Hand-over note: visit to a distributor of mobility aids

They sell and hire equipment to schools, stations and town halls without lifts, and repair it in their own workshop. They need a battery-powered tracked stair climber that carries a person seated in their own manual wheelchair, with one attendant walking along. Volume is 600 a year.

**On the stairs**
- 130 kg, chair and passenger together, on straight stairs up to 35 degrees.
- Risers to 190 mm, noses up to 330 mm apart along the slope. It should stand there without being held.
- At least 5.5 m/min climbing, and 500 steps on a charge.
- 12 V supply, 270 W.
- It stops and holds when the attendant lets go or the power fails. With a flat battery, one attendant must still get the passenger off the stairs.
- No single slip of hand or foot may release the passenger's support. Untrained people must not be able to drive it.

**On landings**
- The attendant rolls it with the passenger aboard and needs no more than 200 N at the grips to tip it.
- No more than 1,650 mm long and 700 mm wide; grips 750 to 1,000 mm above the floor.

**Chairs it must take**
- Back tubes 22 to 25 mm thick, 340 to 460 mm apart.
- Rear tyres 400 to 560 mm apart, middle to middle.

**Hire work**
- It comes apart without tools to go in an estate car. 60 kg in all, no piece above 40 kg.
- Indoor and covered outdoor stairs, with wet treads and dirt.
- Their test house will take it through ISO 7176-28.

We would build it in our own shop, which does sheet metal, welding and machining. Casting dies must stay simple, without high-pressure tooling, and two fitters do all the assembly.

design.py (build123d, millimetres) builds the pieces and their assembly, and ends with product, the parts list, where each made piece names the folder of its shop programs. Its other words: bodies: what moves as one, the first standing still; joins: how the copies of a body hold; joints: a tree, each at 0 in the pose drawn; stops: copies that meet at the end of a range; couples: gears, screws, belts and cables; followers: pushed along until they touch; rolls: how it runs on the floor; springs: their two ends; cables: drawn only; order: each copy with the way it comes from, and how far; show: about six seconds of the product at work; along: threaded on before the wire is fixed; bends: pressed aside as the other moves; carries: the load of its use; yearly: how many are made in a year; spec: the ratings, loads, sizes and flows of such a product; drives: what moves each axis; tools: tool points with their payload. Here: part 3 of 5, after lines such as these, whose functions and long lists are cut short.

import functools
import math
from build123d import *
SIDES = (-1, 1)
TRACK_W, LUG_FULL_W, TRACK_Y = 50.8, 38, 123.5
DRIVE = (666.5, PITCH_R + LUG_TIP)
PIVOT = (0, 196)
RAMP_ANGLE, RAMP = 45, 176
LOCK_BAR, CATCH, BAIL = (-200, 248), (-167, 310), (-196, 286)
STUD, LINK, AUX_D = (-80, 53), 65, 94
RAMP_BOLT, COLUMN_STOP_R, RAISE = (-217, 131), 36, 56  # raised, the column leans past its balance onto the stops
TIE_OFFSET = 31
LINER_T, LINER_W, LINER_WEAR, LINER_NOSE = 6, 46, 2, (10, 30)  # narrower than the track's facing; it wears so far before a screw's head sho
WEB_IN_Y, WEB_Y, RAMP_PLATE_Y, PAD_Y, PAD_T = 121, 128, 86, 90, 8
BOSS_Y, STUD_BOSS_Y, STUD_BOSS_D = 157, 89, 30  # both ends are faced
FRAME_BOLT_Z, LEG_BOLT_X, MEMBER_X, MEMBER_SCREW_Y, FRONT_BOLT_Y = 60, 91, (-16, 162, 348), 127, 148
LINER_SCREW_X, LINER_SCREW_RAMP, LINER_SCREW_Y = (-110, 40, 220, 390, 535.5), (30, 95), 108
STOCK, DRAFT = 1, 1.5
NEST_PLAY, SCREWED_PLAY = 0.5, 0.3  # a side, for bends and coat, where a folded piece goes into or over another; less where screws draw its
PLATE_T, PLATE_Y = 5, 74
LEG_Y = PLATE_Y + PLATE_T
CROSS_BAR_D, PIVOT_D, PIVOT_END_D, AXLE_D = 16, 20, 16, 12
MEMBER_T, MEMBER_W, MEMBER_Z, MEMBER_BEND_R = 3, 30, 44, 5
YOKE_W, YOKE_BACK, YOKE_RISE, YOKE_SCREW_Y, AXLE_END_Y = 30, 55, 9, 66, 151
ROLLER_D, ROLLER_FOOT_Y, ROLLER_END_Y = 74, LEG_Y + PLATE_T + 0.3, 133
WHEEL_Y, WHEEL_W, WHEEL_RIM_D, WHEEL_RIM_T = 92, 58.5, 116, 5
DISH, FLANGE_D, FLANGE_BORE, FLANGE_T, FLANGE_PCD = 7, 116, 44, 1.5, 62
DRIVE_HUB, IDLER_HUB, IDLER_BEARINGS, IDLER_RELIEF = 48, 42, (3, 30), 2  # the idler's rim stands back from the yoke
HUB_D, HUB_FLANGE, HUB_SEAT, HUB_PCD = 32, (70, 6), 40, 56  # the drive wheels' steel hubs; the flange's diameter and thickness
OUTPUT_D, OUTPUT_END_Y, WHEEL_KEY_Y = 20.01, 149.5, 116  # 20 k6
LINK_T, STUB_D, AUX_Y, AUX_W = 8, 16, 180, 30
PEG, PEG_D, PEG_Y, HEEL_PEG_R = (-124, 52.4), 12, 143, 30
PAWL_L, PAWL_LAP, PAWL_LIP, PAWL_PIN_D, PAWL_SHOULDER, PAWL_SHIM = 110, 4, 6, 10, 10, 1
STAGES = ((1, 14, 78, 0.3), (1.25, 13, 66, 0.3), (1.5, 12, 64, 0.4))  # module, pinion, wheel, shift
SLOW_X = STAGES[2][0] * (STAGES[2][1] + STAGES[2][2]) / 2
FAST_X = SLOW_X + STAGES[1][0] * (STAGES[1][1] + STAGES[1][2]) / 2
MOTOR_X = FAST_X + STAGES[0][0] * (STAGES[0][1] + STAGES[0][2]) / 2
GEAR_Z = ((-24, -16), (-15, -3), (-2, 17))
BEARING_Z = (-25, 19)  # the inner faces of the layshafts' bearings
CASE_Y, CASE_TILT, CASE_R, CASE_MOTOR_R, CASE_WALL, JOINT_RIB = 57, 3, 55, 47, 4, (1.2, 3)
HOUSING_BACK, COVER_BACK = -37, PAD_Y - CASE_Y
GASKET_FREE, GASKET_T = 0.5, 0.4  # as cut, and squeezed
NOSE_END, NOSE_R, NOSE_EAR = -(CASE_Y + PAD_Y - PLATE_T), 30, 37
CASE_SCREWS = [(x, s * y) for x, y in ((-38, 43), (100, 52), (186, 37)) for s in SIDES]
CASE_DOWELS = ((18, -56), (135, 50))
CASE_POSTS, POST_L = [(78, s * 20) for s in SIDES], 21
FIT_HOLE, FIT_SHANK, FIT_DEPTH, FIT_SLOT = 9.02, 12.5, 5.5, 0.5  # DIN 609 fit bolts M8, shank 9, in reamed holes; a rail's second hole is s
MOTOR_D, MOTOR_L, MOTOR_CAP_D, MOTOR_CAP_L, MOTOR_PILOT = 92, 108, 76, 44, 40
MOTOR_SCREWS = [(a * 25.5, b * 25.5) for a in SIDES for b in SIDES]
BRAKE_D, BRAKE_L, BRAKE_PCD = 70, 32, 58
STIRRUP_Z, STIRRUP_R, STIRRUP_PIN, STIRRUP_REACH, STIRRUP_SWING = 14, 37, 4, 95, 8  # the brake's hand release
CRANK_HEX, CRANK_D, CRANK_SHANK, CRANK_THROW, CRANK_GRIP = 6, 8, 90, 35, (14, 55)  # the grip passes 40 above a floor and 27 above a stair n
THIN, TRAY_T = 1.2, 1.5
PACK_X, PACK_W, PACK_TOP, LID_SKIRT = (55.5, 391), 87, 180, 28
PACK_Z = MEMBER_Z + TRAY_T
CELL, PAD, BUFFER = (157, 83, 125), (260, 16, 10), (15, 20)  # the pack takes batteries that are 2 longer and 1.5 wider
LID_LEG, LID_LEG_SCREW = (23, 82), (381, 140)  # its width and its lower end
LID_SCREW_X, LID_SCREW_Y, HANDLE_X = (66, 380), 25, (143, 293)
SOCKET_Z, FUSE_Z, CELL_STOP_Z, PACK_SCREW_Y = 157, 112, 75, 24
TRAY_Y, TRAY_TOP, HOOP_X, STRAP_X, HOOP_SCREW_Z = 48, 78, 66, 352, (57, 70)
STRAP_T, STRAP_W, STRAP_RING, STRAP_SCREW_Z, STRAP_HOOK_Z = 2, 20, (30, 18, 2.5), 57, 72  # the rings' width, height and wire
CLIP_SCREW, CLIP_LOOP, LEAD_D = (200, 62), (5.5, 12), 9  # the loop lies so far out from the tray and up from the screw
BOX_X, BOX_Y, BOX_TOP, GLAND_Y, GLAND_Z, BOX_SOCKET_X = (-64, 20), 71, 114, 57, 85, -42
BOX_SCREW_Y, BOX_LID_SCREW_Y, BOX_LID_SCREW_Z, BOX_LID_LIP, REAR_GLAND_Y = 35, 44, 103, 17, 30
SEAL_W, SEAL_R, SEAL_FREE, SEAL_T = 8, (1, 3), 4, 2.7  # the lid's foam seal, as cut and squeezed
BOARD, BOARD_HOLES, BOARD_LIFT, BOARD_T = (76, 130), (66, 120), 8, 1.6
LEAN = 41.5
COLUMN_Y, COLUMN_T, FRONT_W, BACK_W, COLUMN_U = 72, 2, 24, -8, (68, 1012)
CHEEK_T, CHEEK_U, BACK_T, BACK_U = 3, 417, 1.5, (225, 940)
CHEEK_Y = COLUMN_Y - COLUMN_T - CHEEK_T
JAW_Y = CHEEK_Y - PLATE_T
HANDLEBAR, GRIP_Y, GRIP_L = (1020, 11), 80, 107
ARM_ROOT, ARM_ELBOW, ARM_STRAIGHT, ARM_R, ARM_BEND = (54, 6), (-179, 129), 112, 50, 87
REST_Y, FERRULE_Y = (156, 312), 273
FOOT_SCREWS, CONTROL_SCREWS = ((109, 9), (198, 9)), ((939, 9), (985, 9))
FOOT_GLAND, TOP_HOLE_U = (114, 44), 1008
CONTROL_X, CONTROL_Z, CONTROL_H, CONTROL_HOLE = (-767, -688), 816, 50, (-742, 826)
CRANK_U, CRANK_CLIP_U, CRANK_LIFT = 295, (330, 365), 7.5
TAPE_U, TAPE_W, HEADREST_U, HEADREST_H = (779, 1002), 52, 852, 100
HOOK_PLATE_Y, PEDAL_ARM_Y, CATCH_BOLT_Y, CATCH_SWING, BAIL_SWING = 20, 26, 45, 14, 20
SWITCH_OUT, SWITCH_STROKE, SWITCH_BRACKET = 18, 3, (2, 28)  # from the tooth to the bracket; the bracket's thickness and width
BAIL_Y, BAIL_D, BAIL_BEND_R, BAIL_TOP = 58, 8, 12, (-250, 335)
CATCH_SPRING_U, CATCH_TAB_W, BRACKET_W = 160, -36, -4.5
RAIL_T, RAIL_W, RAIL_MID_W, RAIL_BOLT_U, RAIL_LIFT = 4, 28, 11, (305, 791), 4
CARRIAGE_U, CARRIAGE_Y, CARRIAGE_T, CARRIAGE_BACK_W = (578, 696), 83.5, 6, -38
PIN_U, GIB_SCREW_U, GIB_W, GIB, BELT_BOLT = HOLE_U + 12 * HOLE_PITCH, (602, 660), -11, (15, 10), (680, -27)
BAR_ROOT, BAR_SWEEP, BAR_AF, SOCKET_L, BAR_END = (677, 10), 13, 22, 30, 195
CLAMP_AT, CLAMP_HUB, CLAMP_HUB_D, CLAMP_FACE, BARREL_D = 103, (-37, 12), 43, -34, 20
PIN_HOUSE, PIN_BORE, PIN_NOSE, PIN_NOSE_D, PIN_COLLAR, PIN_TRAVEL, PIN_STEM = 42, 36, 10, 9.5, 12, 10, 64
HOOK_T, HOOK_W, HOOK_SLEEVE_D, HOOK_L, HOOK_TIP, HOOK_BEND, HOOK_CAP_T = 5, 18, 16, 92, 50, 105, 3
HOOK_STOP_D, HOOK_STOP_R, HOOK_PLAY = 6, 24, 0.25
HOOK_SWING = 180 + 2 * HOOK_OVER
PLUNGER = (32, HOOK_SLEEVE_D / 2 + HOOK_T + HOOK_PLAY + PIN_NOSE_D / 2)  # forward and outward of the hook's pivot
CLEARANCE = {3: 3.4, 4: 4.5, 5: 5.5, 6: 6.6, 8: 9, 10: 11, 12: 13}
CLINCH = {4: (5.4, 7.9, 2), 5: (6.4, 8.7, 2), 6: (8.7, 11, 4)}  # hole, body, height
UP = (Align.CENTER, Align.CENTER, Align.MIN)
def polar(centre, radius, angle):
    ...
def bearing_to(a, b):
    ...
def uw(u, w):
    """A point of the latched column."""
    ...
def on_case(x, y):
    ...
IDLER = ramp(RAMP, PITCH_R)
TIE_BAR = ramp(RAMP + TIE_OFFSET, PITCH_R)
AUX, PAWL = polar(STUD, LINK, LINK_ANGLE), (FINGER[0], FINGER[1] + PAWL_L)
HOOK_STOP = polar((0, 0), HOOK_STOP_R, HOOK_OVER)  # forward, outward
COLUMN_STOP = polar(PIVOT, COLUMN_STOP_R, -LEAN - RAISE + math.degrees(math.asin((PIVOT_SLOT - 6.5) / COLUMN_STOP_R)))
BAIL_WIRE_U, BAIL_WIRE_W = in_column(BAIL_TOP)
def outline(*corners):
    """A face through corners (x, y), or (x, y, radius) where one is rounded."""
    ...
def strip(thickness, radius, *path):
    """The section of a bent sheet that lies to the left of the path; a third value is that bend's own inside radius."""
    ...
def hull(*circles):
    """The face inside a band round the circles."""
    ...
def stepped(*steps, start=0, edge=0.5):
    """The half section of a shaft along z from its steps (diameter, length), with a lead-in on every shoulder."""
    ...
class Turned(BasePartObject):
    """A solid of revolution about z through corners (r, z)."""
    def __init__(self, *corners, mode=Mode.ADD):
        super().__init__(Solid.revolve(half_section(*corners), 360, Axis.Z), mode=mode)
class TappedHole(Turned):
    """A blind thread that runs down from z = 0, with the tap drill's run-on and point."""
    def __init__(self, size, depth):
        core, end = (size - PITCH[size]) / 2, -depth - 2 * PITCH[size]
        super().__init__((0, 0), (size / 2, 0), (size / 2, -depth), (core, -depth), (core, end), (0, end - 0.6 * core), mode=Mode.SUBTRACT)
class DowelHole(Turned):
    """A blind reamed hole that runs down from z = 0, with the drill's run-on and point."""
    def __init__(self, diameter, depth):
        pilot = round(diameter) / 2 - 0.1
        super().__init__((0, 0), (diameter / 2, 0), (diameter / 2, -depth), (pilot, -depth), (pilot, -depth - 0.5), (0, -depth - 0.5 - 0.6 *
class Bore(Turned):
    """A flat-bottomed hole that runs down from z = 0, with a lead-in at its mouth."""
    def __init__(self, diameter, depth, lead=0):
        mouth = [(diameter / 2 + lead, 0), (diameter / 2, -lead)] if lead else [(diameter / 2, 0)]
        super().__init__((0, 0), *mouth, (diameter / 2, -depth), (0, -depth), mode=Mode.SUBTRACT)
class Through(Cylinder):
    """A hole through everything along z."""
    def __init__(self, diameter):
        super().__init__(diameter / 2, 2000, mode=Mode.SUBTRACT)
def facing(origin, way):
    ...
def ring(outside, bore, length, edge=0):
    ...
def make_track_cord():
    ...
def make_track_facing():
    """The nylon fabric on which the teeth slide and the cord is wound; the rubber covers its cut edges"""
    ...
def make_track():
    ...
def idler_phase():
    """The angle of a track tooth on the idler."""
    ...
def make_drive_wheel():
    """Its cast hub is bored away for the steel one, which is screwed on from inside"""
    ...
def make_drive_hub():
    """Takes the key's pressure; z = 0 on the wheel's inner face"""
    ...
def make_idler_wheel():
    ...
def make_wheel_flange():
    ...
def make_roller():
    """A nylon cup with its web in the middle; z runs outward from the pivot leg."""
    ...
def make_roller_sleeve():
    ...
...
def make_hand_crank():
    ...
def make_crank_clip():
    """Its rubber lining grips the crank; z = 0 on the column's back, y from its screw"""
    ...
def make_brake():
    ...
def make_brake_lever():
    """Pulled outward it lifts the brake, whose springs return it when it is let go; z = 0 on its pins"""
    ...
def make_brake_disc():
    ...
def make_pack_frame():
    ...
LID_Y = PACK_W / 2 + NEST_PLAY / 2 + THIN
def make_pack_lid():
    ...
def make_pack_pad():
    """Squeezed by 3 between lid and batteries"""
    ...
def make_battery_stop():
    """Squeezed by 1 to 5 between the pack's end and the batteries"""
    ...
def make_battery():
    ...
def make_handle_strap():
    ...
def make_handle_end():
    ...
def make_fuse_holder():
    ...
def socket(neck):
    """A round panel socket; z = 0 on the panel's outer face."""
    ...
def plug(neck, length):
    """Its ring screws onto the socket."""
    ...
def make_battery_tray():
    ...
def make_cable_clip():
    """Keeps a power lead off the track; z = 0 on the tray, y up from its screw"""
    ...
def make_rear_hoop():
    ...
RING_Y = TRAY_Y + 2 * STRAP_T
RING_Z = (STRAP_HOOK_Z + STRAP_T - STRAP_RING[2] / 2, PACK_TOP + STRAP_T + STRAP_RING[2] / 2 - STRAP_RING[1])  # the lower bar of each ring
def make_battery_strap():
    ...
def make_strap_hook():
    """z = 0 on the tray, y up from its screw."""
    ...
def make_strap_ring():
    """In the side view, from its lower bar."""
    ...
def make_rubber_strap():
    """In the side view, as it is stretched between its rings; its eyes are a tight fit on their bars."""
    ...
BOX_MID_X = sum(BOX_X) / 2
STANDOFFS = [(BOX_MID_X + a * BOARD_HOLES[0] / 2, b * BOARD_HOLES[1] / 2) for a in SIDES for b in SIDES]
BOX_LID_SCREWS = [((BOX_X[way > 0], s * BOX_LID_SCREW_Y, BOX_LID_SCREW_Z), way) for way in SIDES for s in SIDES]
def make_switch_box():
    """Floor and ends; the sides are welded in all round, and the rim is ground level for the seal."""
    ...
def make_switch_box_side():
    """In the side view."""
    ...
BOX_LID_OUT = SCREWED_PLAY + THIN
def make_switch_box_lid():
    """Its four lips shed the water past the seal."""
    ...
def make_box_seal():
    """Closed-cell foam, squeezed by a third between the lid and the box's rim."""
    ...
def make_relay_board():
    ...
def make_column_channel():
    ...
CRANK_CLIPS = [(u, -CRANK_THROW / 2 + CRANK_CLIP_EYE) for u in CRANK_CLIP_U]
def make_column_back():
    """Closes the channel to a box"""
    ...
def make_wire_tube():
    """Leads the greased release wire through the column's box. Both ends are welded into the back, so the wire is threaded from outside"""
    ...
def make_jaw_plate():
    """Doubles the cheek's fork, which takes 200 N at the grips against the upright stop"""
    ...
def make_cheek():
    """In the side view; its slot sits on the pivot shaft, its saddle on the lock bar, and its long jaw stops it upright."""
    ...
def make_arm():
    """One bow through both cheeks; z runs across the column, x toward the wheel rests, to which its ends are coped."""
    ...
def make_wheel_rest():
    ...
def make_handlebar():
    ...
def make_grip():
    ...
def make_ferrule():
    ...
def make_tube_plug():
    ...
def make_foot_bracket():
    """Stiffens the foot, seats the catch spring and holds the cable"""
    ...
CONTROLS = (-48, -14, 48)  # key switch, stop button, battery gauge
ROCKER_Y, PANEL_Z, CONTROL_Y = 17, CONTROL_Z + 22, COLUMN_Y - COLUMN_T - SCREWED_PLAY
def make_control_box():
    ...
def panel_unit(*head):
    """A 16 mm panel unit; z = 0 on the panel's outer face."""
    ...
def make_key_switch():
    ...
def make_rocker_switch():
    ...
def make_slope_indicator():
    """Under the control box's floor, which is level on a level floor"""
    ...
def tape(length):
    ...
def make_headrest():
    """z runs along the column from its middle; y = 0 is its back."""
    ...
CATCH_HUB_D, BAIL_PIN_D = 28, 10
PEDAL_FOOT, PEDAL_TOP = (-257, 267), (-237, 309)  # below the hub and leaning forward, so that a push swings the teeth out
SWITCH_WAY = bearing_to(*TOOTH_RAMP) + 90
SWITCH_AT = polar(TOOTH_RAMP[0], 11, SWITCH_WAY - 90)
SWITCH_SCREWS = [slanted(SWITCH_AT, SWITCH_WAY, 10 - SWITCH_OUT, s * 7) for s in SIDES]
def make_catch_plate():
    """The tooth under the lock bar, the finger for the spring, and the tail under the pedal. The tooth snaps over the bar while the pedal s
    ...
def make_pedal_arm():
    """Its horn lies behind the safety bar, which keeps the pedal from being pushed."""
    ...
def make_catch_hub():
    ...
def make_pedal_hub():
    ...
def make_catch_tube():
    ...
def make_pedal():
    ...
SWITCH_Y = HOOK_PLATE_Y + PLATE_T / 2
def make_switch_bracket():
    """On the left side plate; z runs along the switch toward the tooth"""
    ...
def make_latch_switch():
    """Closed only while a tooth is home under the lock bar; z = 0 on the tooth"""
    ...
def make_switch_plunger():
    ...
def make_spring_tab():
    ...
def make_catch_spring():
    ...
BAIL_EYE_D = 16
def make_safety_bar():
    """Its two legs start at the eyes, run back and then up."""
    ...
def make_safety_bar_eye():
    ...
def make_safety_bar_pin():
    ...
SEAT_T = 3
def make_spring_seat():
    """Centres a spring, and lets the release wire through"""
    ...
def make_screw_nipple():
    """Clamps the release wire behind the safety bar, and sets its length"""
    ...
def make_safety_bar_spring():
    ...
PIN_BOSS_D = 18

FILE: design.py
def make_pin_boss():
    """z = 0 on the carriage's inner face."""
    with BuildPart() as boss:
        revolve(stepped((PIN_BOSS_D, PIN_HOUSE - CARRIAGE_T), start=CARRIAGE_T), Axis.Z)
        with Locations(facing((0, 0, 0), (0, 0, -1))):
            Bore(12.2, PIN_BORE)
        Through(6.2)
    return boss.part


def make_lock_pin():
    """Height pin and hook plunger: nose, guide, stop and M6 stem; z = 0 at the mouth of its bore."""
    stop = PIN_BORE - PIN_TRAVEL - PIN_COLLAR
    with BuildPart() as pin:
        revolve(stepped((PIN_NOSE_D, PIN_NOSE - 0.5), (12, PIN_COLLAR), (8.5, stop), (6, PIN_STEM - PIN_COLLAR - stop), start=0.5 - PIN_NOSE, edge=0.6), Axis.Z)
    return pin.part


PIN_SPRING = (11.5, 1, PIN_BORE - PIN_COLLAR)


def make_pin_spring():
    return coil(*PIN_SPRING)


def make_ball_knob():
    with BuildPart() as knob:
        with Locations((0, 0, 8)):
            Sphere(10)
        split(bisect_by=Plane.XY)
        Cylinder(3, 9, align=UP, mode=Mode.SUBTRACT)
    return knob.part


SOCKET_D, SOCKET_BORE, SOCKET_PILOT, SOCKET_DEPTH = 28, 20, 19.75, 23  # reamed so deep after welding
SPIGOT_D, SPIGOT_L, BAR_PIN_AT = SOCKET_BORE - 0.06, 22, 18


def make_bar_socket():
    """Mitred to the carriage's side; x is u."""
    with BuildPart() as part:
        with Locations((0, 0, -10)):
            Cylinder(SOCKET_D / 2, SOCKET_L + 10, align=UP)
        split(bisect_by=Plane.XY.rotated((-BAR_SWEEP, 0, 0)))
        Through(SOCKET_PILOT)
        with Locations((0, 0, SOCKET_L)):
            Bore(SOCKET_BORE, SOCKET_DEPTH)
        with Locations(facing((0, 0, BAR_PIN_AT), (1, 0, 0))):
            Through(5.97)
    return part.part


def make_crossbar():
    with BuildPart() as bar:
        with BuildSketch(Plane.XY.offset(SOCKET_L)):
            RegularPolygon(BAR_AF / 2, 6, major_radius=False)
        extrude(amount=BAR_END - SOCKET_L)
        Turned((0, SOCKET_L - SPIGOT_L), (SPIGOT_D / 2 - 0.8, SOCKET_L - SPIGOT_L), (SPIGOT_D / 2, SOCKET_L - SPIGOT_L + 0.8), (SPIGOT_D / 2, SOCKET_L), (0, SOCKET_L))
        with Locations(facing((0, 0, BAR_PIN_AT), (1, 0, 0))):
            Through(6.2)
        with Locations((0, 0, BAR_END)):
            TappedHole(6, 12)
    return bar.part


def make_crossbar_cap():
    with BuildPart() as cap:
        revolve(stepped((30, 7), edge=1.5), Axis.Z)
        with Locations((0, 0, 7)):
            CounterSinkHole(CLEARANCE[6] / 2, 6.8, 7, 90)
    return cap.part


# u, outward, heading, back edge, front edge, thickness
HORN = ((10, -24, 0, -18, 18, 16), (30, -31, -10, -18, 19, 12), (50, -38, -12, -18, 17, 10), (70, -42, 0, -19, 14, 9), (88, -39, 20, -20, 10, 8), (101, -31, 40, -20, 7, 7), (109, -21, 55, -16, 4, 6))
EAR = ((36, -33, -2, 11), (52, -29, -9, 9), (68, -26, -13, 7))  # forward, from u, to u, thickness
# u, back edge, inner face, and how far forward its inner rim and its seat stand; the chair's back tube lies in it, and bends back over the hub
SADDLE = ((-37, -13, -29, 56, 48), (-20, -15, -29, 55, 48), (-2, -17, -28, 45, 42), (10, -12, -27, 33, 31), (18, -7, -26, 18, 16))
PLUNGER_TOP, FRICTION_Z, STOP_PIN_DEPTH, HOOK_STUD = CLAMP_FACE + PIN_HOUSE, sum(CLAMP_HUB) / 2, 14, (10, 35)


def blade(back, front, thickness, radius):
    """A section (forward, outward) that is thickest on the parting line."""
    back_half, half, front_half = (thickness / 2 - 0.04 * abs(edge) for edge in (back, 0, front))
    return outline((back, -back_half, radius), (0, -half), (front, -front_half, radius), (front, front_half, radius), (0, half), (back, back_half, radius))


def saddle_section(back, inner, rim, seat):
    """A section (forward, outward) with a hollow seat between its inner rim and the ear."""
    outer = CLAMP_HUB[1] + 2
    return outline((back, outer), (back + 1, inner + 8, 6), (0, inner, 4), (rim, inner + 0.04 * rim, 4), (seat - 1, -7, 20), (seat + 2, outer))


@functools.cache
def clamp_casting():
    """x is u, y forward, z outward along the crossbar; the die parts at y = 0, and a side core forms all that lies outward of the hub."""
    face, top, (inner, outer), radius = CLAMP_FACE - STOCK, PLUNGER_TOP + STOCK, CLAMP_HUB, CLAMP_HUB_D / 2
    (forward, outward), half = PLUNGER, BARREL_D / 2
    with BuildPart() as body:
        loft([Plane.YZ.offset(u) * saddle_section(*section) for u, *section in SADDLE])
        extrude(outline((face - 1, 0), (face - 0.4, -20), (17.2, -20), (17.8, 0), (16, 60), (face + 0.4, 60)), 40, both=True, mode=Mode.INTERSECT)
        split(bisect_by=Plane.XY.offset(outer), keep=Keep.BOTTOM)
    with BuildPart() as barrel:
        extrude(Plane.YZ * hull((forward, outward, half), (forward, outer - 6, half + 0.4)), 50, both=True)
        extrude(Plane.XZ * outline((face - 0.5, outer), (top + 0.5, outer), (top, outward + half + 1), (face, outward + half + 1)), 60, both=True, mode=Mode.INTERSECT)
    with BuildPart() as casting:
        Turned((0, inner), (radius, inner, 2), (radius, outer, 2), (0, outer))
        add([body.part, barrel.part])
        loft([Plane.XZ.offset(-reach) * outline(*((u, outer + z * thickness / 2, 0.45 * thickness) for u, z in ((low, -1), (high, -1), (high, 1), (low, 1)))) for reach, low, high, thickness in EAR])
        loft([Pos(u, 0, out_by) * Rot(Y=-heading) * (Plane.YZ * blade(*section, 2)) for u, out_by, heading, *section in HORN])
        Turned((0, inner), (9.8, inner), (9.2, FRICTION_Z), (9.8, outer), (0, outer), mode=Mode.SUBTRACT)
    return casting.part


def make_left_clamp():
    with BuildPart() as clamp:
        add(clamp_casting())
        split(bisect_by=Plane.YZ.offset(CLAMP_FACE))
        with Locations(facing((PLUNGER_TOP, *PLUNGER), (1, 0, 0))):
            Cylinder(7, 5, align=UP, mode=Mode.SUBTRACT)  # the seat of the plunger's nut
        with BuildSketch():
            RegularPolygon(BAR_AF / 2 + 0.1, 6, major_radius=False)
        extrude(amount=-CLAMP_HUB[0], both=True, mode=Mode.SUBTRACT)
        with Locations(facing((CLAMP_FACE, *PLUNGER), (-1, 0, 0))):
            Bore(12.2, PIN_BORE)
            Bore(6.2, PIN_HOUSE)
        with Locations(facing((CLAMP_FACE, 0, 0), (-1, 0, 0))):
            TappedHole(8, HOOK_STUD[0] + 2.5)
        with Locations(facing((CLAMP_FACE, *HOOK_STOP), (-1, 0, 0))):
            DowelHole(HOOK_STOP_D - 0.03, STOP_PIN_DEPTH)  # the hook's stop pin
        with Locations(facing((0, -25, FRICTION_Z), (0, -1, 0))):
            Bore(6, 16)  # the friction screw
    return clamp.part


def make_right_clamp():
    with BuildPart() as clamp:
        add(mirror(make_left_clamp(), Plane.XZ, mode=Mode.PRIVATE))
    return clamp.part


def hook_path(start, grow=0):
    """The outer face of the shut hook; x is outward and y forward. Its tip closes over the saddle to a gap of 19, round a wheelchair tube of 22 to 25."""
    x = HOOK_SLEEVE_D / 2 + HOOK_T + grow
    past = grow * math.tan(math.radians(HOOK_BEND / 2))
    return (x, start), (x, HOOK_L + past), polar((x, HOOK_L + past), HOOK_TIP + past + grow, 90 + HOOK_BEND)


def make_hook():
    """Open, its tail lies on the stop pin; shut, its shank."""
    with BuildPart() as hook:
        extrude(strip(HOOK_T, HOOK_T + 1, *hook_path(-HOOK_STOP_R - 2)), HOOK_W / 2, both=True)
    return hook.part


def make_hook_sleeve():
    return ring(HOOK_SLEEVE_D, 8.2, HOOK_W + 1.6, 0.5)


def hook_cap_blank():
    with BuildPart() as cap:
        extrude(strip(HOOK_T + 2 * HOOK_CAP_T, HOOK_T + 1 - HOOK_CAP_T, *hook_path(HOOK_L - 30, HOOK_CAP_T)), HOOK_W / 2 + HOOK_CAP_T, both=True)
        fillet(cap.faces().sort_by(Axis.Z)[0].edges() + cap.faces().sort_by(Axis.Z)[-1].edges(), 1.2)
    return cap.part


def make_hook_cap():
    with BuildPart() as cap:
        add(hook_cap_blank())
        add(make_hook(), mode=Mode.SUBTRACT)
    return cap.part



BELT_W, BELT_T = 48, 1.4
ANCHOR_L = 34
BUCKLE, BUCKLE_SIZE = (-400, -182, 484), (46, 18, 60)


def webbing(*stations):
    """A strap through stations (x, y, z, the way its width lies)."""
    path = Edge.make_spline([Vector(*station[:3]) for station in stations])
    marks, count, sections = [0, *(path.param_at_point(station[:3]) for station in stations[1:-1]), 1], 3, []
    for k in range((len(stations) - 1) * count + 1):
        i = min(k // count, len(stations) - 2)
        share = k / count - i
        at = marks[i] + (marks[i + 1] - marks[i]) * share
        way, wide = path.tangent_at(at), Vector(*stations[i][3]).normalized() * (1 - share) + Vector(*stations[i + 1][3]).normalized() * share
        sections.append(Wire.make_rect(BELT_W, BELT_T, Plane(path.position_at(at), x_dir=wide - way * wide.dot(way), z_dir=way)))
    return Solid.make_loft(sections)


def belt_start(side):
    x, z = uw(*BELT_BOLT)
    return (x, side * (CARRIAGE_Y + CARRIAGE_T + 1.5), z - ANCHOR_L, (1, 0, 0))


def make_long_strap():
    bar = (0.15, -0.97, 0.17)
    x, y, z, flat = belt_start(-1)
    with BuildPart() as strap:
        add(webbing((x, y, z, flat), (x, y - 1, z - 8, flat), (x - 6, y - 16, z - 20, flat), (-546, -132, 588, flat), (-545, -172, 622, (1, -0.3, 0)), (-522, -218, 650, (0.6, -0.8, 0)), (-495, -234, 682, bar), (-478, -235, 692, bar),
                    (-461, -234, 680, bar), (-450, -226, 630, (0.5, -0.85, 0)), (-446, -217, 550, (1, -0.3, 0)), (-444, -214, 475, flat), (-436, -208, 440, flat), (-418, -194, 430, flat),
                    (BUCKLE[0] - 3, BUCKLE[1] - 1, 442, flat), (*BUCKLE[:2], BUCKLE[2] - BUCKLE_SIZE[2] / 2, flat)))
    return strap.part


def make_short_strap():
    x, y, z, flat = belt_start(1)
    with BuildPart() as strap:
        add(webbing((x, y, z, flat), (x, y - 1, z - 8, flat), (x + 2, y - 22, z - 32, flat), (-508, 0, 548, flat), (-478, -70, 532, flat), (-444, -122, 548, flat), (-414, -156, 566, flat), (-402, -178, 550, flat),
                    (*BUCKLE[:2], 524, flat), (*BUCKLE[:2], BUCKLE[2] + BUCKLE_SIZE[2] / 2, flat)))
    return strap.part


def make_belt_anchor():
    with BuildPart() as anchor:
        extrude(outline((-13, 11, 10), (-13, -12, 4), (-BELT_W / 2 - 2, -22, 4), (-BELT_W / 2 - 2, -ANCHOR_L, 2), (BELT_W / 2 + 2, -ANCHOR_L, 2), (BELT_W / 2 + 2, -22, 4), (13, -12, 4), (13, 11, 10)), 1.5, both=True)
        Through(CLEARANCE[8])
    return anchor.part


def make_buckle():
    with BuildPart() as buckle:
        Box(*BUCKLE_SIZE)
        fillet(buckle.edges().filter_by(Axis.Z), 5)
    return buckle.part


def make_buckle_button():
    with BuildPart() as button:
        with BuildSketch():
            RectangleRounded(20, 22, 4)
        extrude(amount=2)
    return button.part


# ---------------------------------------------------------------- standard parts

HEADS = {"ISO4762": {4: (7, 4), 5: (8.5, 5), 6: (10, 6), 8: (13, 8), 10: (16, 10)}, "ISO7380": {4: (7.6, 2.2), 5: (9.5, 2.75), 6: (10.5, 3.3), 8: (14, 4.4)}, "ISO7045": {3: (5.6, 2.4), 5: (9.5, 3.7)},
         "ISO10642": {4: (8.96, 2.48), 5: (11.2, 3.1), 6: (13.44, 3.72)}}
FLATS = {5: 8, 6: 10, 8: 13, 10: 16, 12: 18}
KEY_SIZE = {3: 2, 4: 2.5, 5: 3, 6: 4, 8: 5, 10: 5}


def hexagon(flats, height):
    with BuildPart() as part:
        with BuildSketch():
            RegularPolygon(flats / 2, 6, major_radius=False)
        extrude(amount=height)
        edge = min(0.06 * flats, height / 4)
        Turned((0, 0), (flats / 2, 0), (0.58 * flats, edge), (0.58 * flats, height - edge), (flats / 2, height), (0, height), mode=Mode.INTERSECT)
    return part.part


@functools.cache
def screw(standard, size, length):
    diameter, height = HEADS.get(standard, {}).get(size, (size, 0))
    with BuildPart() as part:
        Turned((0, 0), (size / 2, 0), (size / 2, 0.1 * size - length), (0.4 * size, -length), (0, -length))
        if standard == "ISO4017":
            add(hexagon(FLATS[size], 0.66 * size))
        elif standard == "ISO10642":
            Turned((0, 0), (diameter / 2, 0), (size / 2, -height), (0, -height))
        elif standard == "ISO4762":
            revolve(stepped((diameter, height), edge=0.06 * size), Axis.Z)
        elif height:
            Turned((0, 0), (diameter / 2, 0), (diameter / 2, 0.15 * height), (0.42 * diameter, 0.6 * height), (0.27 * diameter, height), (0, height))
        if standard != "ISO4017":
            with BuildSketch(Plane.XY.offset(0 if standard == "ISO10642" else height)):
                RegularPolygon(KEY_SIZE[size] / 2 * (0.8 if standard == "ISO4026" and size < 10 else 1), 6, major_radius=False)
            extrude(amount=-0.35 * size, mode=Mode.SUBTRACT)
    return part.part


@functools.cache
def nut(size, height, insert=0, flats=None):
    flats = flats or FLATS[size]
    with BuildPart() as part:
        add(hexagon(flats, height))
        if insert:
            Turned((0, height), (0.47 * flats, height), (0.4 * flats, height + insert), (0, height + insert))
        Through(size)
    return part.part


@functools.cache
def clinch_nut(size):
    hole, body, height = CLINCH[size]
    with BuildPart() as part:
        revolve(stepped((hole, 0.9), (body, height), start=-0.9, edge=0), Axis.Z)
        Through(size)
    return part.part


def dowel(diameter, length):
    with BuildPart() as part:
        revolve(stepped((diameter, length)), Axis.Z)
    return part.part


def parallel_key(width, height, length):
    with BuildPart() as key:
        with BuildSketch(Plane.ZY):
            SlotOverall(length, width)
        extrude(amount=-height)
    return key.part


def open_ring(outside, bore, thickness, gap):
    with BuildPart() as clip:
        add(ring(outside, bore, thickness))
        Box(outside, gap, thickness, align=(Align.MIN, Align.CENTER, Align.MIN), mode=Mode.SUBTRACT)
    return clip.part


def make_shaft_nut():
    with BuildPart() as part:
        add(ring(28, 17, 8.7, 0.8))
        with PolarLocations(14, 4):
            Box(4, 4, 20, mode=Mode.SUBTRACT)
    return part.part


def make_shoulder_screw():
    """ISO 7379, shoulder 10 x 10; z = 0 at the shoulder."""
    with BuildPart() as part:
        revolve(stepped((8, 13), (PAWL_PIN_D - 0.02, PAWL_SHOULDER), (16, 7), start=-13, edge=0.3), Axis.Z)
        with BuildSketch(Plane.XY.offset(PAWL_SHOULDER + 7)):
            RegularPolygon(2.5, 6, major_radius=False)
        extrude(amount=-4, mode=Mode.SUBTRACT)
    return part.part


def make_fit_bolt():
    """DIN 609 M8 x 28."""
    with BuildPart() as bolt:
        revolve(stepped((8, 28 - FIT_SHANK), (9, FIT_SHANK), start=-28), Axis.Z)
        add(hexagon(FLATS[8], 5.3))
    return bolt.part


def make_gland():
    with BuildPart() as gland:
        revolve(stepped((16, 8), (15.2, 7), (21.2, 18), start=-8, edge=1), Axis.Z)
        add(hexagon(19, 3.5))
        Through(9)
    return gland.part


def make_grease_nipple():
    with BuildPart() as nipple:
        revolve(stepped((6, 4.4), (4.5, 4), (6, 2.5), start=-4), Axis.Z)
        with Locations((0, 0, 0.4)):
            add(hexagon(8, 2.5))
    return nipple.part


def make_aux_tyre():
    with BuildPart() as tyre:
        Turned((25, 2), (35, 2), (37, 0), (AUX_D / 2, 0, 7), (AUX_D / 2, AUX_W, 7), (37, AUX_W), (35, AUX_W - 2), (25, AUX_W - 2))
    return tyre.part


def make_aux_hub():
    with BuildPart() as hub:
        Turned((AXLE_D / 2 + 0.05, 0), (12, 0), (14, 7), (22, 7), (23, 2), (25, 2), (25, AUX_W - 2), (23, AUX_W - 2), (22, AUX_W - 7), (14, AUX_W - 7), (12, AUX_W), (AXLE_D / 2 + 0.05, AUX_W))
    return hub.part


# ---------------------------------------------------------------- places in the product

def spot(place, y=0):
    return Vector(place[0], y, place[1])


def way_of(angle):
    return spot(polar((0, 0), 1, angle))


def out(place, y, side, angle=0):
    """z points outward on that side, and x lies at that angle in the side view."""
    return Location(Plane(spot(place, side * y), x_dir=way_of(angle), z_dir=(0, side, 0)))


def inward(place, y, side):
    return out(place, -y, -side)


def side_view(y, thickness, side):
    """For a plate that is drawn in the side view, with its inner face at y."""
    return Location(Plane.XZ.offset(y if side < 0 else -y - thickness))


def pointing(origin, way):
    return Location(Plane(origin, z_dir=way))


def on_bar(side, along):
    """x is u, z runs out along that crossbar, and y points forward on the left, backward on the right."""
    way = Vector(0, side * math.cos(math.radians(BAR_SWEEP)), 0) + FRONT * math.sin(math.radians(BAR_SWEEP))
    return Location(Plane(spot(uw(*BAR_ROOT), side * (CARRIAGE_Y + CARRIAGE_T)) + way * along, x_dir=ALONG, z_dir=way))


def on_clamp(side, u, place, way):
    """place: forward and outward of the hook's pivot."""
    return on_bar(side, CLAMP_AT) * pointing((u, side * place[0], place[1]), (way, 0, 0))


def hook_place(side):
    return on_bar(side, CLAMP_AT) * Location(Plane((CLAMP_FACE - HOOK_W / 2 - 1, 0, 0), x_dir=(0, 0, 1), z_dir=(-side, 0, 0))) * Rot(Z=-HOOK_SWING)


def z_of(place):
    return Plane(place).z_dir


COLUMN_WAY = 180 - LEAN
ALONG, FRONT = way_of(COLUMN_WAY), way_of(COLUMN_WAY - 90)
COLUMN = Location(Plane(spot(PIVOT), x_dir=ALONG, z_dir=FRONT))

CASE = out(DRIVE, CASE_Y, -1, 180 - CASE_TILT)
OVER = Rot(X=180)
SIDE_VIEW = Location(Plane.XZ)
SLOW_TURN = 180 + 180 / STAGES[2][1]
FAST_TURN = 180 + 180 / STAGES[1][1] - SLOW_TURN * STAGES[1][2] / STAGES[1][1]
ROTOR_TURN = 180 + 180 / STAGES[0][1] - FAST_TURN * STAGES[0][2] / STAGES[0][1]
SLOW, FAST, ROTOR = (CASE * Pos(x, 0) * Rot(Z=turn % 360) for x, turn in ((SLOW_X, SLOW_TURN), (FAST_X, FAST_TURN), (MOTOR_X, ROTOR_TURN)))
STAY, STIRRUP = CASE * Pos(Z=NOSE_END) * OVER, CASE * Pos(MOTOR_X, 0, COVER_BACK + STIRRUP_Z)
DRIVE_WHEELS = [out(DRIVE, WHEEL_Y, s, 180 - CASE_TILT) for s in SIDES]
IDLER_WHEELS = [out(IDLER, IDLER_Y, s, idler_phase()) for s in SIDES]
SMALL_BEARINGS = [shaft * Pos(Z=z) for shaft in (FAST, SLOW) for z in (BEARING_Z[0] - 8, BEARING_Z[1])] + [wheel * Pos(Z=z) for wheel in IDLER_WHEELS for z in IDLER_BEARINGS]
LARGE_BEARINGS = [CASE * Pos(Z=z) for z in (BEARING_Z[1], NOSE_END)]
RAMP_WAY = way_of(180 - RAMP_ANGLE)
YOKE = Location(Plane(spot(IDLER), x_dir=way_of(90 - RAMP_ANGLE), z_dir=RAMP_WAY))
LINKS = [out(STUD, BOSS_Y, s) for s in SIDES]
LINER_SCREWS = [pointing(spot(polar(place, LINER_T - LINER_WEAR, way), s * LINER_SCREW_Y), way_of(way)) for s in SIDES for place, way in liner_screws()]
TRAY_SCREWS = [((x, z), s) for s in SIDES for x, z in (*((HOOP_X, z) for z in HOOP_SCREW_Z), (STRAP_X, STRAP_SCREW_Z), CLIP_SCREW)]
LID_SCREWS = [(x, s * LID_SCREW_Y) for x in LID_SCREW_X for s in SIDES]
BATTERY_X = (PACK_X[0] + THIN, PACK_X[0] + THIN + CELL[0])
BOARD_Z = MEMBER_Z + BOARD_LIFT
PANEL = [Location(Plane((CONTROL_X[0], y, PANEL_Z), x_dir=(0, 0, 1), z_dir=(-1, 0, 0))) for y in (*CONTROLS, ROCKER_Y)]
BATTERY_SOCKET, COLUMN_SOCKET = pointing((PACK_X[1], 0, SOCKET_Z), (1, 0, 0)), Pos(BOX_SOCKET_X, 0, BOX_TOP)
PINS = [out(uw(PIN_U, RAIL_MID_W), CARRIAGE_Y, s) for s in SIDES] + [on_clamp(s, CLAMP_FACE, PLUNGER, 1) for s in SIDES]
PEDAL_WAY = bearing_to(PEDAL_FOOT, PEDAL_TOP)
PEDAL = Location(Plane((spot(PEDAL_FOOT) + spot(PEDAL_TOP)) / 2, x_dir=way_of(PEDAL_WAY), z_dir=way_of(PEDAL_WAY + 90)))
SWITCH = Location(Plane(spot(SWITCH_AT), x_dir=way_of(SWITCH_WAY - 90), z_dir=way_of(SWITCH_WAY)))
GLANDS = [Location(Plane((BOX_X[way > 0], y, GLAND_Z), x_dir=(0, 0, 1), z_dir=(way, 0, 0))) for y, way in ((-GLAND_Y, 1), (GLAND_Y, 1), (REAR_GLAND_Y, -1))]
CRANK_CLIP_PLACES = [COLUMN * Pos(*place, BACK_W) * OVER for place in CRANK_CLIPS]
BAIL_SEAT_W = BAIL_WIRE_W + BAIL_D / 2
HEADREST_MID = HEADREST_U + HEADREST_H / 2

if __name__ == "__main__":
    for maker in [name for name in dir() if name.startswith("make_") and globals()[name].__module__ == __name__]:
        globals()[maker] = functools.cache(globals()[maker])
    ring, dowel, open_ring, parallel_key, hexagon = map(functools.cache, (ring, dowel, open_ring, parallel_key, hexagon))
    assembly = Compound(children=[
        SIDE_VIEW * make_right_rail(),  # Right rail-1
        SIDE_VIEW * make_left_rail(),  # Left rail-1
        SIDE_VIEW * make_right_liner(),  # Right liner-1
        SIDE_VIEW * make_left_liner(),  # Left liner-1
        *[place * screw("ISO10642", 4, 10) for place in LINER_SCREWS],  # Liner screw
        *[Pos(Y=s * TRACK_Y) * SIDE_VIEW * make_track() for s in SIDES],  # Track
        *[Pos(Y=s * TRACK_Y) * SIDE_VIEW * make_track_cord() for s in SIDES],  # Track cord
        *[Pos(Y=s * TRACK_Y) * SIDE_VIEW * make_track_facing() for s in SIDES],  # Track facing
        *[side_view(PLATE_Y, PLATE_T, s) * make_side_plate() for s in SIDES],  # Side plate
        *[side_view(LEG_Y, PLATE_T, s) * make_pivot_leg() for s in SIDES],  # Pivot leg
        out(PIVOT, 0, 1) * make_pivot_shaft(),  # Pivot shaft-1
        *[out(place, 0, 1) * make_cross_bar() for place in (LOCK_BAR, TIE_BAR)],  # Cross bar
        *[out(place, LEG_Y, s) * screw("ISO4017", 8, 20) for s in SIDES for place in (LOCK_BAR, TIE_BAR)],  # Cross bar bolt
        *[out(RAMP_BOLT, RAMP_PLATE_Y, s) * screw("ISO7380", 8, 25) for s in SIDES],  # Ramp bolt
        *[out((LEG_BOLT_X, FRAME_BOLT_Z), WEB_Y, s) * screw("ISO4017", 8, 60) for s in SIDES],  # Leg bolt
        *[inward(place, y, s) * nut(8, 6.8, 2.4) for s in SIDES for place, y in ((RAMP_BOLT, PLATE_Y), ((LEG_BOLT_X, FRAME_BOLT_Z), LEG_Y))],  # Frame nut
        *[inward(COLUMN_STOP, PLATE_Y, s) * screw("ISO4762", 8, 20) for s in SIDES],  # Column stop
        *[out(COLUMN_STOP, LEG_Y + PLATE_T, s) * nut(8, 6.8, 2.4) for s in SIDES],  # Stop nut
        *[Pos(x, 0, MEMBER_Z) * make_cross_member() for x in MEMBER_X],  # Cross member
        *[inward((x, FRAME_BOLT_Z), LEG_Y - MEMBER_T, s) * clinch_nut(6) for x in MEMBER_X for s in SIDES],  # Member nut
        *[out((x, FRAME_BOLT_Z), MEMBER_SCREW_Y, s) * screw("ISO7380", 6, 55) for s in SIDES for x in MEMBER_X[:2]],  # Member screw
        *[out((MEMBER_X[2], FRAME_BOLT_Z), FRONT_BOLT_Y, s) * screw("ISO4017", 6, 80) for s in SIDES],  # Front member screw
        *[out(PIVOT, LEG_Y + PLATE_T, s) * make_roller_sleeve() for s in SIDES],  # Roller sleeve
        *[out(PIVOT, ROLLER_FOOT_Y, s) * make_roller() for s in SIDES],  # Roller
        *[out(PIVOT, ROLLER_END_Y, s) * ring(24, 8.4, 2) for s in SIDES],  # Roller washer
        *[out(PIVOT, ROLLER_END_Y + 2, s) * screw("ISO7380", 8, 16) for s in SIDES],  # Roller screw
        out(IDLER, 0, 1) * make_rear_axle(),  # Rear axle-1
        out(IDLER, -PLATE_Y, 1) * make_axle_tube(),  # Axle tube-1
        YOKE * make_tension_yoke(),  # Tension yoke-1
        *[YOKE * Pos(0, s * YOKE_SCREW_Y, TIE_OFFSET + CROSS_BAR_D / 2 + 35) * screw("ISO4026", 10, 35) for s in SIDES],  # Tension screw
        *[YOKE * Pos(0, s * YOKE_SCREW_Y, YOKE_BACK) * nut(10, 8, flats=17) for s in SIDES],  # Yoke nut
        *[YOKE * Pos(0, s * YOKE_SCREW_Y, YOKE_BACK + 8) * nut(10, 5) for s in SIDES],  # Tension nut
        *[wheel * Pos(Z=z) * make_axle_collar() for wheel in IDLER_WHEELS for z in (IDLER_BEARINGS[0] - COLLAR_L, IDLER_BEARINGS[1] + 8)],  # Axle collar
        *[wheel * make_idler_wheel() for wheel in IDLER_WHEELS],  # Idler wheel
        *[wheel * Pos(Z=IDLER_BEARINGS[0] + 8) * make_idler_spacer() for wheel in IDLER_WHEELS],  # Idler spacer
        *[wheel * Pos(Z=IDLER_BEARINGS[0] + 8) * make_idler_sleeve() for wheel in IDLER_WHEELS],  # Idler sleeve
        *[wheel * Pos(Z=IDLER_BEARINGS[1] + 8) * open_ring(29.4, 24, 1.2, 6) for wheel in IDLER_WHEELS],  # Idler circlip
        *[wheel * Pos(Z=IDLER_BEARINGS[1] + 8 + COLLAR_L) * nut(12, 10.8, 3.6) for wheel in IDLER_WHEELS],  # Axle nut
        *[place * ring(17.1, 12, 8) for place in SMALL_BEARINGS],  # Small bearing inner
        *[place * ring(28, 17.7, 8, 0.3) for place in SMALL_BEARINGS],  # Small bearing outer
        *[place * ring(27, 20, 12) for place in LARGE_BEARINGS],  # Large bearing inner
        *[place * ring(42, 27.6, 12, 0.3) for place in LARGE_BEARINGS],  # Large bearing outer
        *[wheel * make_drive_wheel() for wheel in DRIVE_WHEELS],  # Drive wheel
        *[wheel * make_drive_hub() for wheel in DRIVE_WHEELS],  # Drive hub
        *[wheel * Rot(Z=45 + 90 * k) * Pos(HUB_PCD / 2, 0, HUB_SEAT - HUB_FLANGE[1]) * OVER * screw("ISO4762", 6, 16) for wheel in DRIVE_WHEELS for k in range(4)],  # Hub screw
        *[CASE * Pos(OUTPUT_D / 2 - KEYS[6], 0, -s * WHEEL_KEY_Y - CASE_Y) * parallel_key(6, 6, 36) for s in SIDES],  # Wheel key
        *[wheel * Pos(Z=DRIVE_HUB) * make_shaft_nut() for wheel in DRIVE_WHEELS],  # Shaft nut
        *[wheel * Pos(Z=WHEEL_W - DISH) * make_wheel_flange() for wheel in DRIVE_WHEELS + IDLER_WHEELS],  # Wheel flange
        *[wheel * Rot(Z=90 * k) * Pos(FLANGE_PCD / 2, 0, WHEEL_W - DISH + FLANGE_T) * screw("ISO7045", 5, 12) for wheel in DRIVE_WHEELS + IDLER_WHEELS for k in range(4)],  # Flange screw
        CASE * make_gear_housing(),  # Gear housing-1
        CASE * make_gear_cover(),  # Gear cover-1
        CASE * Pos(Z=(GASKET_T - GASKET_FREE) / 2) * make_gasket(),  # Gasket-1
        *[CASE * Pos(*place, COVER_LUG) * screw("ISO4762", 5, 20) for place in CASE_SCREWS],  # Case screw
        *[CASE * Pos(*place, -12) * dowel(5, 18) for place in CASE_DOWELS],  # Case dowel
        CASE * Location(nipple_place()) * make_grease_nipple(),  # Grease nipple-1
        STAY * make_stay_plate(),  # Stay plate-1
        *[STAY * Pos(0, s * NOSE_EAR, PLATE_T - 0.1) * screw("ISO10642", 5, 16) for s in SIDES],  # Stay screw
        *[out(on_case(*post), PAD_Y + PAD_T, -1) * make_fit_bolt() for post in CASE_POSTS],  # Case bolt
        *[out(on_case(*post), PAD_Y + PAD_T, 1) * make_fit_bolt() for post in CASE_POSTS],  # Stay bolt
        *[inward(on_case(*post), PAD_Y - PLATE_T, 1) * ring(16, 8.4, 1.6) for post in CASE_POSTS],  # Stay washer
        *[inward(on_case(*post), PAD_Y - PLATE_T - 1.6, 1) * nut(8, 6.8, 2.4) for post in CASE_POSTS],  # Stay nut
        CASE * make_output_shaft(),  # Output shaft-1
        CASE * Pos(Z=GEAR_Z[2][0]) * make_output_gear(),  # Output gear-1
        CASE * Pos(GEAR_SEAT_D / 2 - KEYS[8], 0, sum(GEAR_Z[2]) / 2) * parallel_key(8, 7, 18),  # Output key-1
        CASE * Pos(Z=GEAR_Z[2][1]) * ring(35, 25.1, BEARING_Z[1] - GEAR_Z[2][1]),  # Output shim-1
        CASE * Pos(Z=BEARING_Z[1] + 12) * make_right_spacer(),  # Right spacer-1
        STAY * make_left_spacer(),  # Left spacer-1
        SLOW * make_slow_layshaft(),  # Slow layshaft-1
        SLOW * Pos(Z=GEAR_Z[1][0]) * make_second_gear(),  # Second gear-1
        SLOW * Pos(6 - KEYS[4], 0, sum(GEAR_Z[1]) / 2) * parallel_key(4, *SECOND_KEY),  # Second key-1
        SLOW * Pos(Z=BEARING_Z[0]) * make_gear_spacer(),  # Gear spacer-1
        FAST * make_fast_layshaft(),  # Fast layshaft-1
        FAST * Pos(Z=GEAR_Z[0][0]) * make_first_gear(),  # First gear-1
        FAST * Pos(Z=BEARING_Z[0]) * make_first_shim(),  # First shim-1
        CASE * Pos(MOTOR_X, 0, HOUSING_BACK) * make_motor(),  # Motor-1
        ROTOR * make_motor_rotor(),  # Motor rotor-1
        *[CASE * Pos(MOTOR_X + x, y, HOUSING_BACK - MOTOR_L - 1) * OVER * screw("ISO4762", 5, 120) for x, y in MOTOR_SCREWS],  # Motor screw
        CASE * Pos(MOTOR_X, 0, COVER_BACK - 5) * ring(16, 8, 5),  # Lip seal-1
        CASE * Pos(MOTOR_X, 0, COVER_BACK) * make_brake(),  # Brake-1
        STIRRUP * make_brake_lever(),  # Brake lever-1
        ROTOR * Pos(Z=COVER_BACK + 4.1) * make_brake_disc(),  # Brake disc-1
        *[CASE * Pos(*polar((MOTOR_X, 0), BRAKE_PCD / 2, 120 * k), COVER_BACK + BRAKE_L) * screw("ISO4762", 4, 40) for k in range(3)],  # Brake screw
        *[side_view(BOSS_Y, LINK_T, s) * make_wheel_link() for s in SIDES],  # Wheel link
        *[link * make_link_pin() for link in LINKS],  # Link pin
        *[out(AUX, BOSS_Y, s) * make_stub_axle() for s in SIDES],  # Stub axle
        *[link * Pos(Z=LINK_T + 3) * nut(10, 5) for link in LINKS],  # Link nut
        *[link * Pos(Z=LINK_T + 8) * screw("ISO4762", 10, 20) for link in LINKS],  # Link knob
        *[side_view(HEEL_Y, LINK_T, s) * Pos(STUD) * make_link_heel() for s in SIDES],  # Link heel
        *[inward(STUD, HEEL_Y, s) * ring(24, 8.4, 2) for s in SIDES],  # Heel washer
        *[inward(STUD, HEEL_Y - 2, s) * screw("ISO7380", 8, 16) for s in SIDES],  # Heel screw
        *[out(place, y, s) * make_link_peg() for place, y in ((PEG, PEG_Y), (tuple(Vector(STUD) + Vector(HEEL_PEG)), HEEL_Y)) for s in SIDES],  # Link peg
        *[side_view(HEEL_Y, LINK_T, s) * Pos(PAWL) * make_wheel_pawl() for s in SIDES],  # Wheel pawl
        *[out(PAWL, LEG_Y, s) * ring(16, PAWL_PIN_D + 0.1, PAWL_SHIM) for s in SIDES],  # Pawl shim
        *[out(PAWL, LEG_Y, s) * make_shoulder_screw() for s in SIDES],  # Pawl screw
        *[inward(PAWL, PLATE_Y, s) * nut(8, 4) for s in SIDES],  # Pawl nut
        *[out(AUX, AUX_Y + 0.15, s) * make_aux_hub() for s in SIDES],  # Auxiliary hub
        *[out(AUX, AUX_Y + 0.15, s) * make_aux_tyre() for s in SIDES],  # Auxiliary tyre
        *[out(AUX, AUX_Y + AUX_W + 0.3, s) * ring(18, 6.4, 1.6) for s in SIDES],  # Auxiliary washer
        *[out(AUX, AUX_Y + AUX_W + 1.9, s) * screw("ISO7380", 6, 12) for s in SIDES],  # Auxiliary screw
        Location() * make_battery_tray(),  # Battery tray-1
        Pos(HOOP_X, 0) * make_rear_hoop(),  # Rear hoop-1
        Pos(STRAP_X, 0, PACK_TOP) * make_battery_strap(),  # Battery strap-1
        *[out((STRAP_X, STRAP_SCREW_Z), TRAY_Y, s, 90 + 90 * s) * make_strap_hook() for s in SIDES],  # Strap hook
        *[Pos(STRAP_X, s * RING_Y, z) * SIDE_VIEW * make_strap_ring() for s in SIDES for z in RING_Z],  # Strap ring
        *[Pos(STRAP_X, s * RING_Y) * SIDE_VIEW * make_rubber_strap() for s in SIDES],  # Rubber strap
        *[out(CLIP_SCREW, TRAY_Y, s, 90 + 90 * s) * make_cable_clip() for s in SIDES],  # Cable clip
        *[inward(place, TRAY_Y - TRAY_T, s) * clinch_nut(4) for place, s in TRAY_SCREWS],  # Tray nut
        *[out(place, TRAY_Y + 2, s) * screw("ISO7380", 4, 6) for place, s in TRAY_SCREWS],  # Tray screw
        Location() * make_pack_frame(),  # Pack frame-1
        Location() * make_pack_lid(),  # Pack lid-1
        *[Pos(x, 0, PACK_Z + THIN) * make_battery() for x in BATTERY_X],  # Battery
        *[Pos(BATTERY_X[1], s * 30, PACK_TOP - THIN - PAD[2]) * make_pack_pad() for s in SIDES],  # Pack pad
        *[pointing((PACK_X[1] - THIN, s * PACK_SCREW_Y, CELL_STOP_Z), (-1, 0, 0)) * make_battery_stop() for s in SIDES],  # Battery stop
        *[Pos(*place, PACK_TOP - 2 * THIN) * OVER * clinch_nut(4) for place in LID_SCREWS],  # Lid nut
        *[Pos(*place, PACK_TOP) * screw("ISO7380", 4, 6) for place in LID_SCREWS],  # Lid screw
        *[inward(LID_LEG_SCREW, PACK_W / 2 - THIN, s) * clinch_nut(4) for s in SIDES],  # Lid side nut
        *[out(LID_LEG_SCREW, LID_Y, s) * screw("ISO7380", 4, 6) for s in SIDES],  # Lid side screw
        Pos(sum(HANDLE_X) / 2, 0, PACK_TOP) * make_handle_strap(),  # Handle strap-1
        *[Pos(x, 0, PACK_TOP) * make_handle_end() for x in HANDLE_X],  # Handle end
        *[Pos(x, 0, PACK_TOP - THIN) * OVER * clinch_nut(5) for x in HANDLE_X],  # Handle nut
        *[Pos(x, 0, PACK_TOP + 8) * screw("ISO7380", 5, 12) for x in HANDLE_X],  # Handle screw
        Location(Plane((PACK_X[1] - THIN, 0, FUSE_Z), x_dir=(0, 0, 1), z_dir=(-1, 0, 0))) * make_fuse_holder(),  # Fuse holder-1
        *[pointing((PACK_X[1], s * PACK_SCREW_Y, z), (1, 0, 0)) * screw("ISO7380", 4, 8) for z in (FUSE_Z, CELL_STOP_Z) for s in SIDES],  # Pack screw
        BATTERY_SOCKET * socket(22),  # Battery socket-1
        BATTERY_SOCKET * Pos(Z=-THIN) * OVER * nut(22, 3, flats=26),  # Battery socket nut-1
        BATTERY_SOCKET * plug(22, 42),  # Battery plug-1
        Location() * make_switch_box(),  # Switch box-1
        *[side_view(BOX_Y - THIN, THIN, s) * make_switch_box_side() for s in SIDES],  # Switch box side
        Location() * make_switch_box_lid(),  # Switch box lid-1
        Pos(BOX_MID_X, 0, BOX_TOP - THIN - SEAL_FREE) * make_box_seal(),  # Box seal-1
        Pos(BOX_MID_X, 0, BOARD_Z) * make_relay_board(),  # Relay board-1
        *[Pos(*place, MEMBER_Z) * ring(4.2, 3, BOARD_LIFT) for place in STANDOFFS],  # Board standoff
        *[Pos(*place, BOARD_Z + BOARD_T) * screw("ISO7045", 3, 6) for place in STANDOFFS],  # Board screw
        *[Pos(MEMBER_X[0], s * BOX_SCREW_Y, MEMBER_Z + THIN) * clinch_nut(5) for s in SIDES],  # Box nut
        *[Pos(MEMBER_X[0], s * BOX_SCREW_Y, MEMBER_Z - MEMBER_T) * OVER * screw("ISO7380", 5, 8) for s in SIDES],  # Box screw
        *[pointing(place, (-way, 0, 0)) * Pos(Z=THIN) * clinch_nut(4) for place, way in BOX_LID_SCREWS],  # Box lid nut
        *[pointing(place, (way, 0, 0)) * Pos(Z=BOX_LID_OUT) * screw("ISO7380", 4, 6) for place, way in BOX_LID_SCREWS],  # Box lid screw
        *[place * make_gland() for place in GLANDS],  # Gland
        *[place * Pos(Z=-THIN) * OVER * nut(16, 3, flats=19) for place in GLANDS],  # Gland nut
        COLUMN * Pos(*FOOT_GLAND, BRACKET_W) * OVER * make_gland(),  # Gland-4
        COLUMN * Pos(*FOOT_GLAND, BRACKET_W + BACK_T) * nut(16, 3, flats=19),  # Gland nut-4
        SWITCH * make_switch_bracket(),  # Switch bracket-1
        *[inward(place, PLATE_Y - SWITCH_BRACKET[0], 1) * clinch_nut(5) for place in SWITCH_SCREWS],  # Bracket nut
        *[out(place, LEG_Y, 1) * screw("ISO7380", 5, 10) for place in SWITCH_SCREWS],  # Bracket screw
        SWITCH * Pos(Y=SWITCH_Y) * make_latch_switch(),  # Latch switch-1
        SWITCH * Pos(Y=SWITCH_Y) * make_switch_plunger(),  # Switch plunger-1
        *[SWITCH * Pos(0, SWITCH_Y, z) * nut(12, 3, flats=17) for z in (-SWITCH_OUT - SWITCH_BRACKET[0] - 3, -SWITCH_OUT)],  # Switch nut
        COLUMN_SOCKET * socket(16),  # Column socket-1
        *[place * Pos(Z=-THIN) * OVER * nut(16, 3, flats=19) for place in (COLUMN_SOCKET, *PANEL[:3])],  # Panel nut
        COLUMN_SOCKET * plug(16, 30),  # Column plug-1
        COLUMN * make_column_channel(),  # Column channel-1
        COLUMN * Pos(Z=BACK_W) * make_column_back(),  # Column back-1
        COLUMN * make_wire_tube(),  # Wire tube-1
        *[side_view(CHEEK_Y, CHEEK_T, s) * make_cheek() for s in SIDES],  # Cheek
        *[side_view(JAW_Y, PLATE_T, s) * make_jaw_plate() for s in SIDES],  # Jaw plate
        out(uw(*ARM_ROOT), 0, 1, bearing_to(uw(*ARM_ROOT), ARM_ELBOW)) * make_arm(),  # Arm-1
        *[out(ARM_ELBOW, REST_Y[0], s) * make_wheel_rest() for s in SIDES],  # Wheel rest
        *[out(ARM_ELBOW, FERRULE_Y, s) * make_ferrule() for s in SIDES],  # Ferrule
        *[inward(ARM_ELBOW, REST_Y[0], s) * make_tube_plug() for s in SIDES],  # Tube plug
        out(uw(*HANDLEBAR), 5 - GRIP_Y - GRIP_L, 1) * make_handlebar(),  # Handlebar-1
        *[out(uw(*HANDLEBAR), GRIP_Y, s) * make_grip() for s in SIDES],  # Grip
        *[inward(uw(u, RAIL_MID_W), y, s) * Rot(Z=s * COLUMN_WAY) * nut(8, 6.5, flats=14) for s in SIDES for u, y in zip(RAIL_BOLT_U, (CHEEK_Y, CHEEK_Y + CHEEK_T))],  # Weld nut
        COLUMN * make_foot_bracket(),  # Foot bracket-1
        *[inward(uw(*place), CHEEK_Y - SCREWED_PLAY - BACK_T, s) * clinch_nut(5) for s in SIDES for place in FOOT_SCREWS],  # Foot nut
        COLUMN * Pos(CATCH_SPRING_U, 0, BRACKET_W + BACK_T) * clinch_nut(5),  # Foot nut-5
        *[out(uw(*place), COLUMN_Y, s) * screw("ISO7380", 5, 10) for s in SIDES for place in FOOT_SCREWS + CONTROL_SCREWS],  # Column screw
        Location() * make_control_box(),  # Control box-1
        *[inward(uw(*place), CONTROL_Y - THIN, s) * clinch_nut(5) for s in SIDES for place in CONTROL_SCREWS],  # Control nut
        PANEL[0] * make_key_switch(),  # Key switch-1
        PANEL[1] * panel_unit((19, 2), (12, 7), (27, 7)),  # Stop button-1
        PANEL[2] * panel_unit((22, 4)),  # Battery gauge-1
        PANEL[3] * make_rocker_switch(),  # Drive switch-1
        Pos(CONTROL_X[0] + 30, 12 - CONTROL_Y, CONTROL_Z) * OVER * make_slope_indicator(),  # Slope indicator-1
        COLUMN * Pos(CRANK_U, -CRANK_THROW / 2, BACK_W - CRANK_LIFT) * make_hand_crank(),  # Hand crank-1
        *[place * make_crank_clip() for place in CRANK_CLIP_PLACES],  # Crank clip
        *[place * Pos(Z=-BACK_T) * OVER * clinch_nut(4) for place in CRANK_CLIP_PLACES],  # Clip nut
        *[place * Pos(Z=2) * screw("ISO7380", 4, 6) for place in CRANK_CLIP_PLACES],  # Clip screw
        COLUMN * Pos(sum(TAPE_U) / 2, 0, FRONT_W) * tape(TAPE_U[1] - TAPE_U[0]),  # Hook tape-1
        COLUMN * Pos(HEADREST_MID, 0, FRONT_W + 1) * tape(HEADREST_H - 20),  # Loop tape-1
        Location(Plane(spot(uw(HEADREST_MID, FRONT_W + 1.4)), x_dir=(0, -1, 0), z_dir=ALONG)) * make_headrest(),  # Headrest-1
        *[side_view(HOOK_PLATE_Y, PLATE_T, s) * make_catch_plate() for s in SIDES],  # Catch plate
        out(CATCH, 0.5 - PEDAL_ARM_Y, 1) * make_catch_hub(),  # Catch hub-1
        *[side_view(PEDAL_ARM_Y, PLATE_T, s) * make_pedal_arm() for s in SIDES],  # Pedal arm
        *[out(CATCH, PEDAL_ARM_Y, s, COLUMN_WAY) * make_pedal_hub() for s in SIDES],  # Pedal hub
        out(CATCH, -CHEEK_Y - CHEEK_T, 1, COLUMN_WAY) * make_catch_tube(),  # Catch tube-1
        *[out(CATCH, CHEEK_Y + CHEEK_T, s) * make_tube_plug() for s in SIDES],  # Catch plug
        *[pointing(spot(CATCH, s * CATCH_BOLT_Y) + ALONG * CATCH_HUB_D / 2, ALONG) * screw("ISO4762", 5, 35) for s in SIDES],  # Catch bolt
        *[pointing(spot(CATCH, s * CATCH_BOLT_Y) - ALONG * CATCH_HUB_D / 2, -ALONG) * nut(5, 4.7, 1.5) for s in SIDES],  # Catch nut
        PEDAL * make_pedal(),  # Pedal-1
        COLUMN * Pos(CATCH_SPRING_U, 0, CATCH_TAB_W - PLATE_T) * make_spring_tab(),  # Spring tab-1
        *[COLUMN * place * screw("ISO4762", 5, 5) for place in (Pos(CATCH_SPRING_U, 0, CATCH_TAB_W), Pos(CATCH_SPRING_U, 0, BRACKET_W) * OVER)],  # Spring peg
        COLUMN * Pos(CATCH_SPRING_U, 0, CATCH_TAB_W) * make_catch_spring(),  # Catch spring-1
        Pos(BAIL[0] - BAIL_EYE_D / 2, 0, BAIL[1]) * make_safety_bar(),  # Safety bar-1
        *[inward(BAIL, CHEEK_Y - 0.5, s) * make_safety_bar_eye() for s in SIDES],  # Safety bar eye
        out(BAIL, 0, 1) * make_safety_bar_pin(),  # Safety bar pin-1
        *[out(BAIL, CHEEK_Y + CHEEK_T, s) * screw("ISO7380", 6, 12) for s in SIDES],  # Safety bar screw
        *[COLUMN * place * make_spring_seat() for place in (Pos(BAIL_WIRE_U, 0, BAIL_SEAT_W), Pos(BAIL_WIRE_U, 0, BACK_W) * OVER)],  # Spring seat
        COLUMN * Pos(BAIL_WIRE_U, 0, BAIL_SEAT_W + SEAT_T) * make_safety_bar_spring(),  # Safety bar spring-1
        COLUMN * Pos(BAIL_WIRE_U, 0, BAIL_SEAT_W - BAIL_D) * OVER * make_screw_nipple(),  # Screw nipple-1
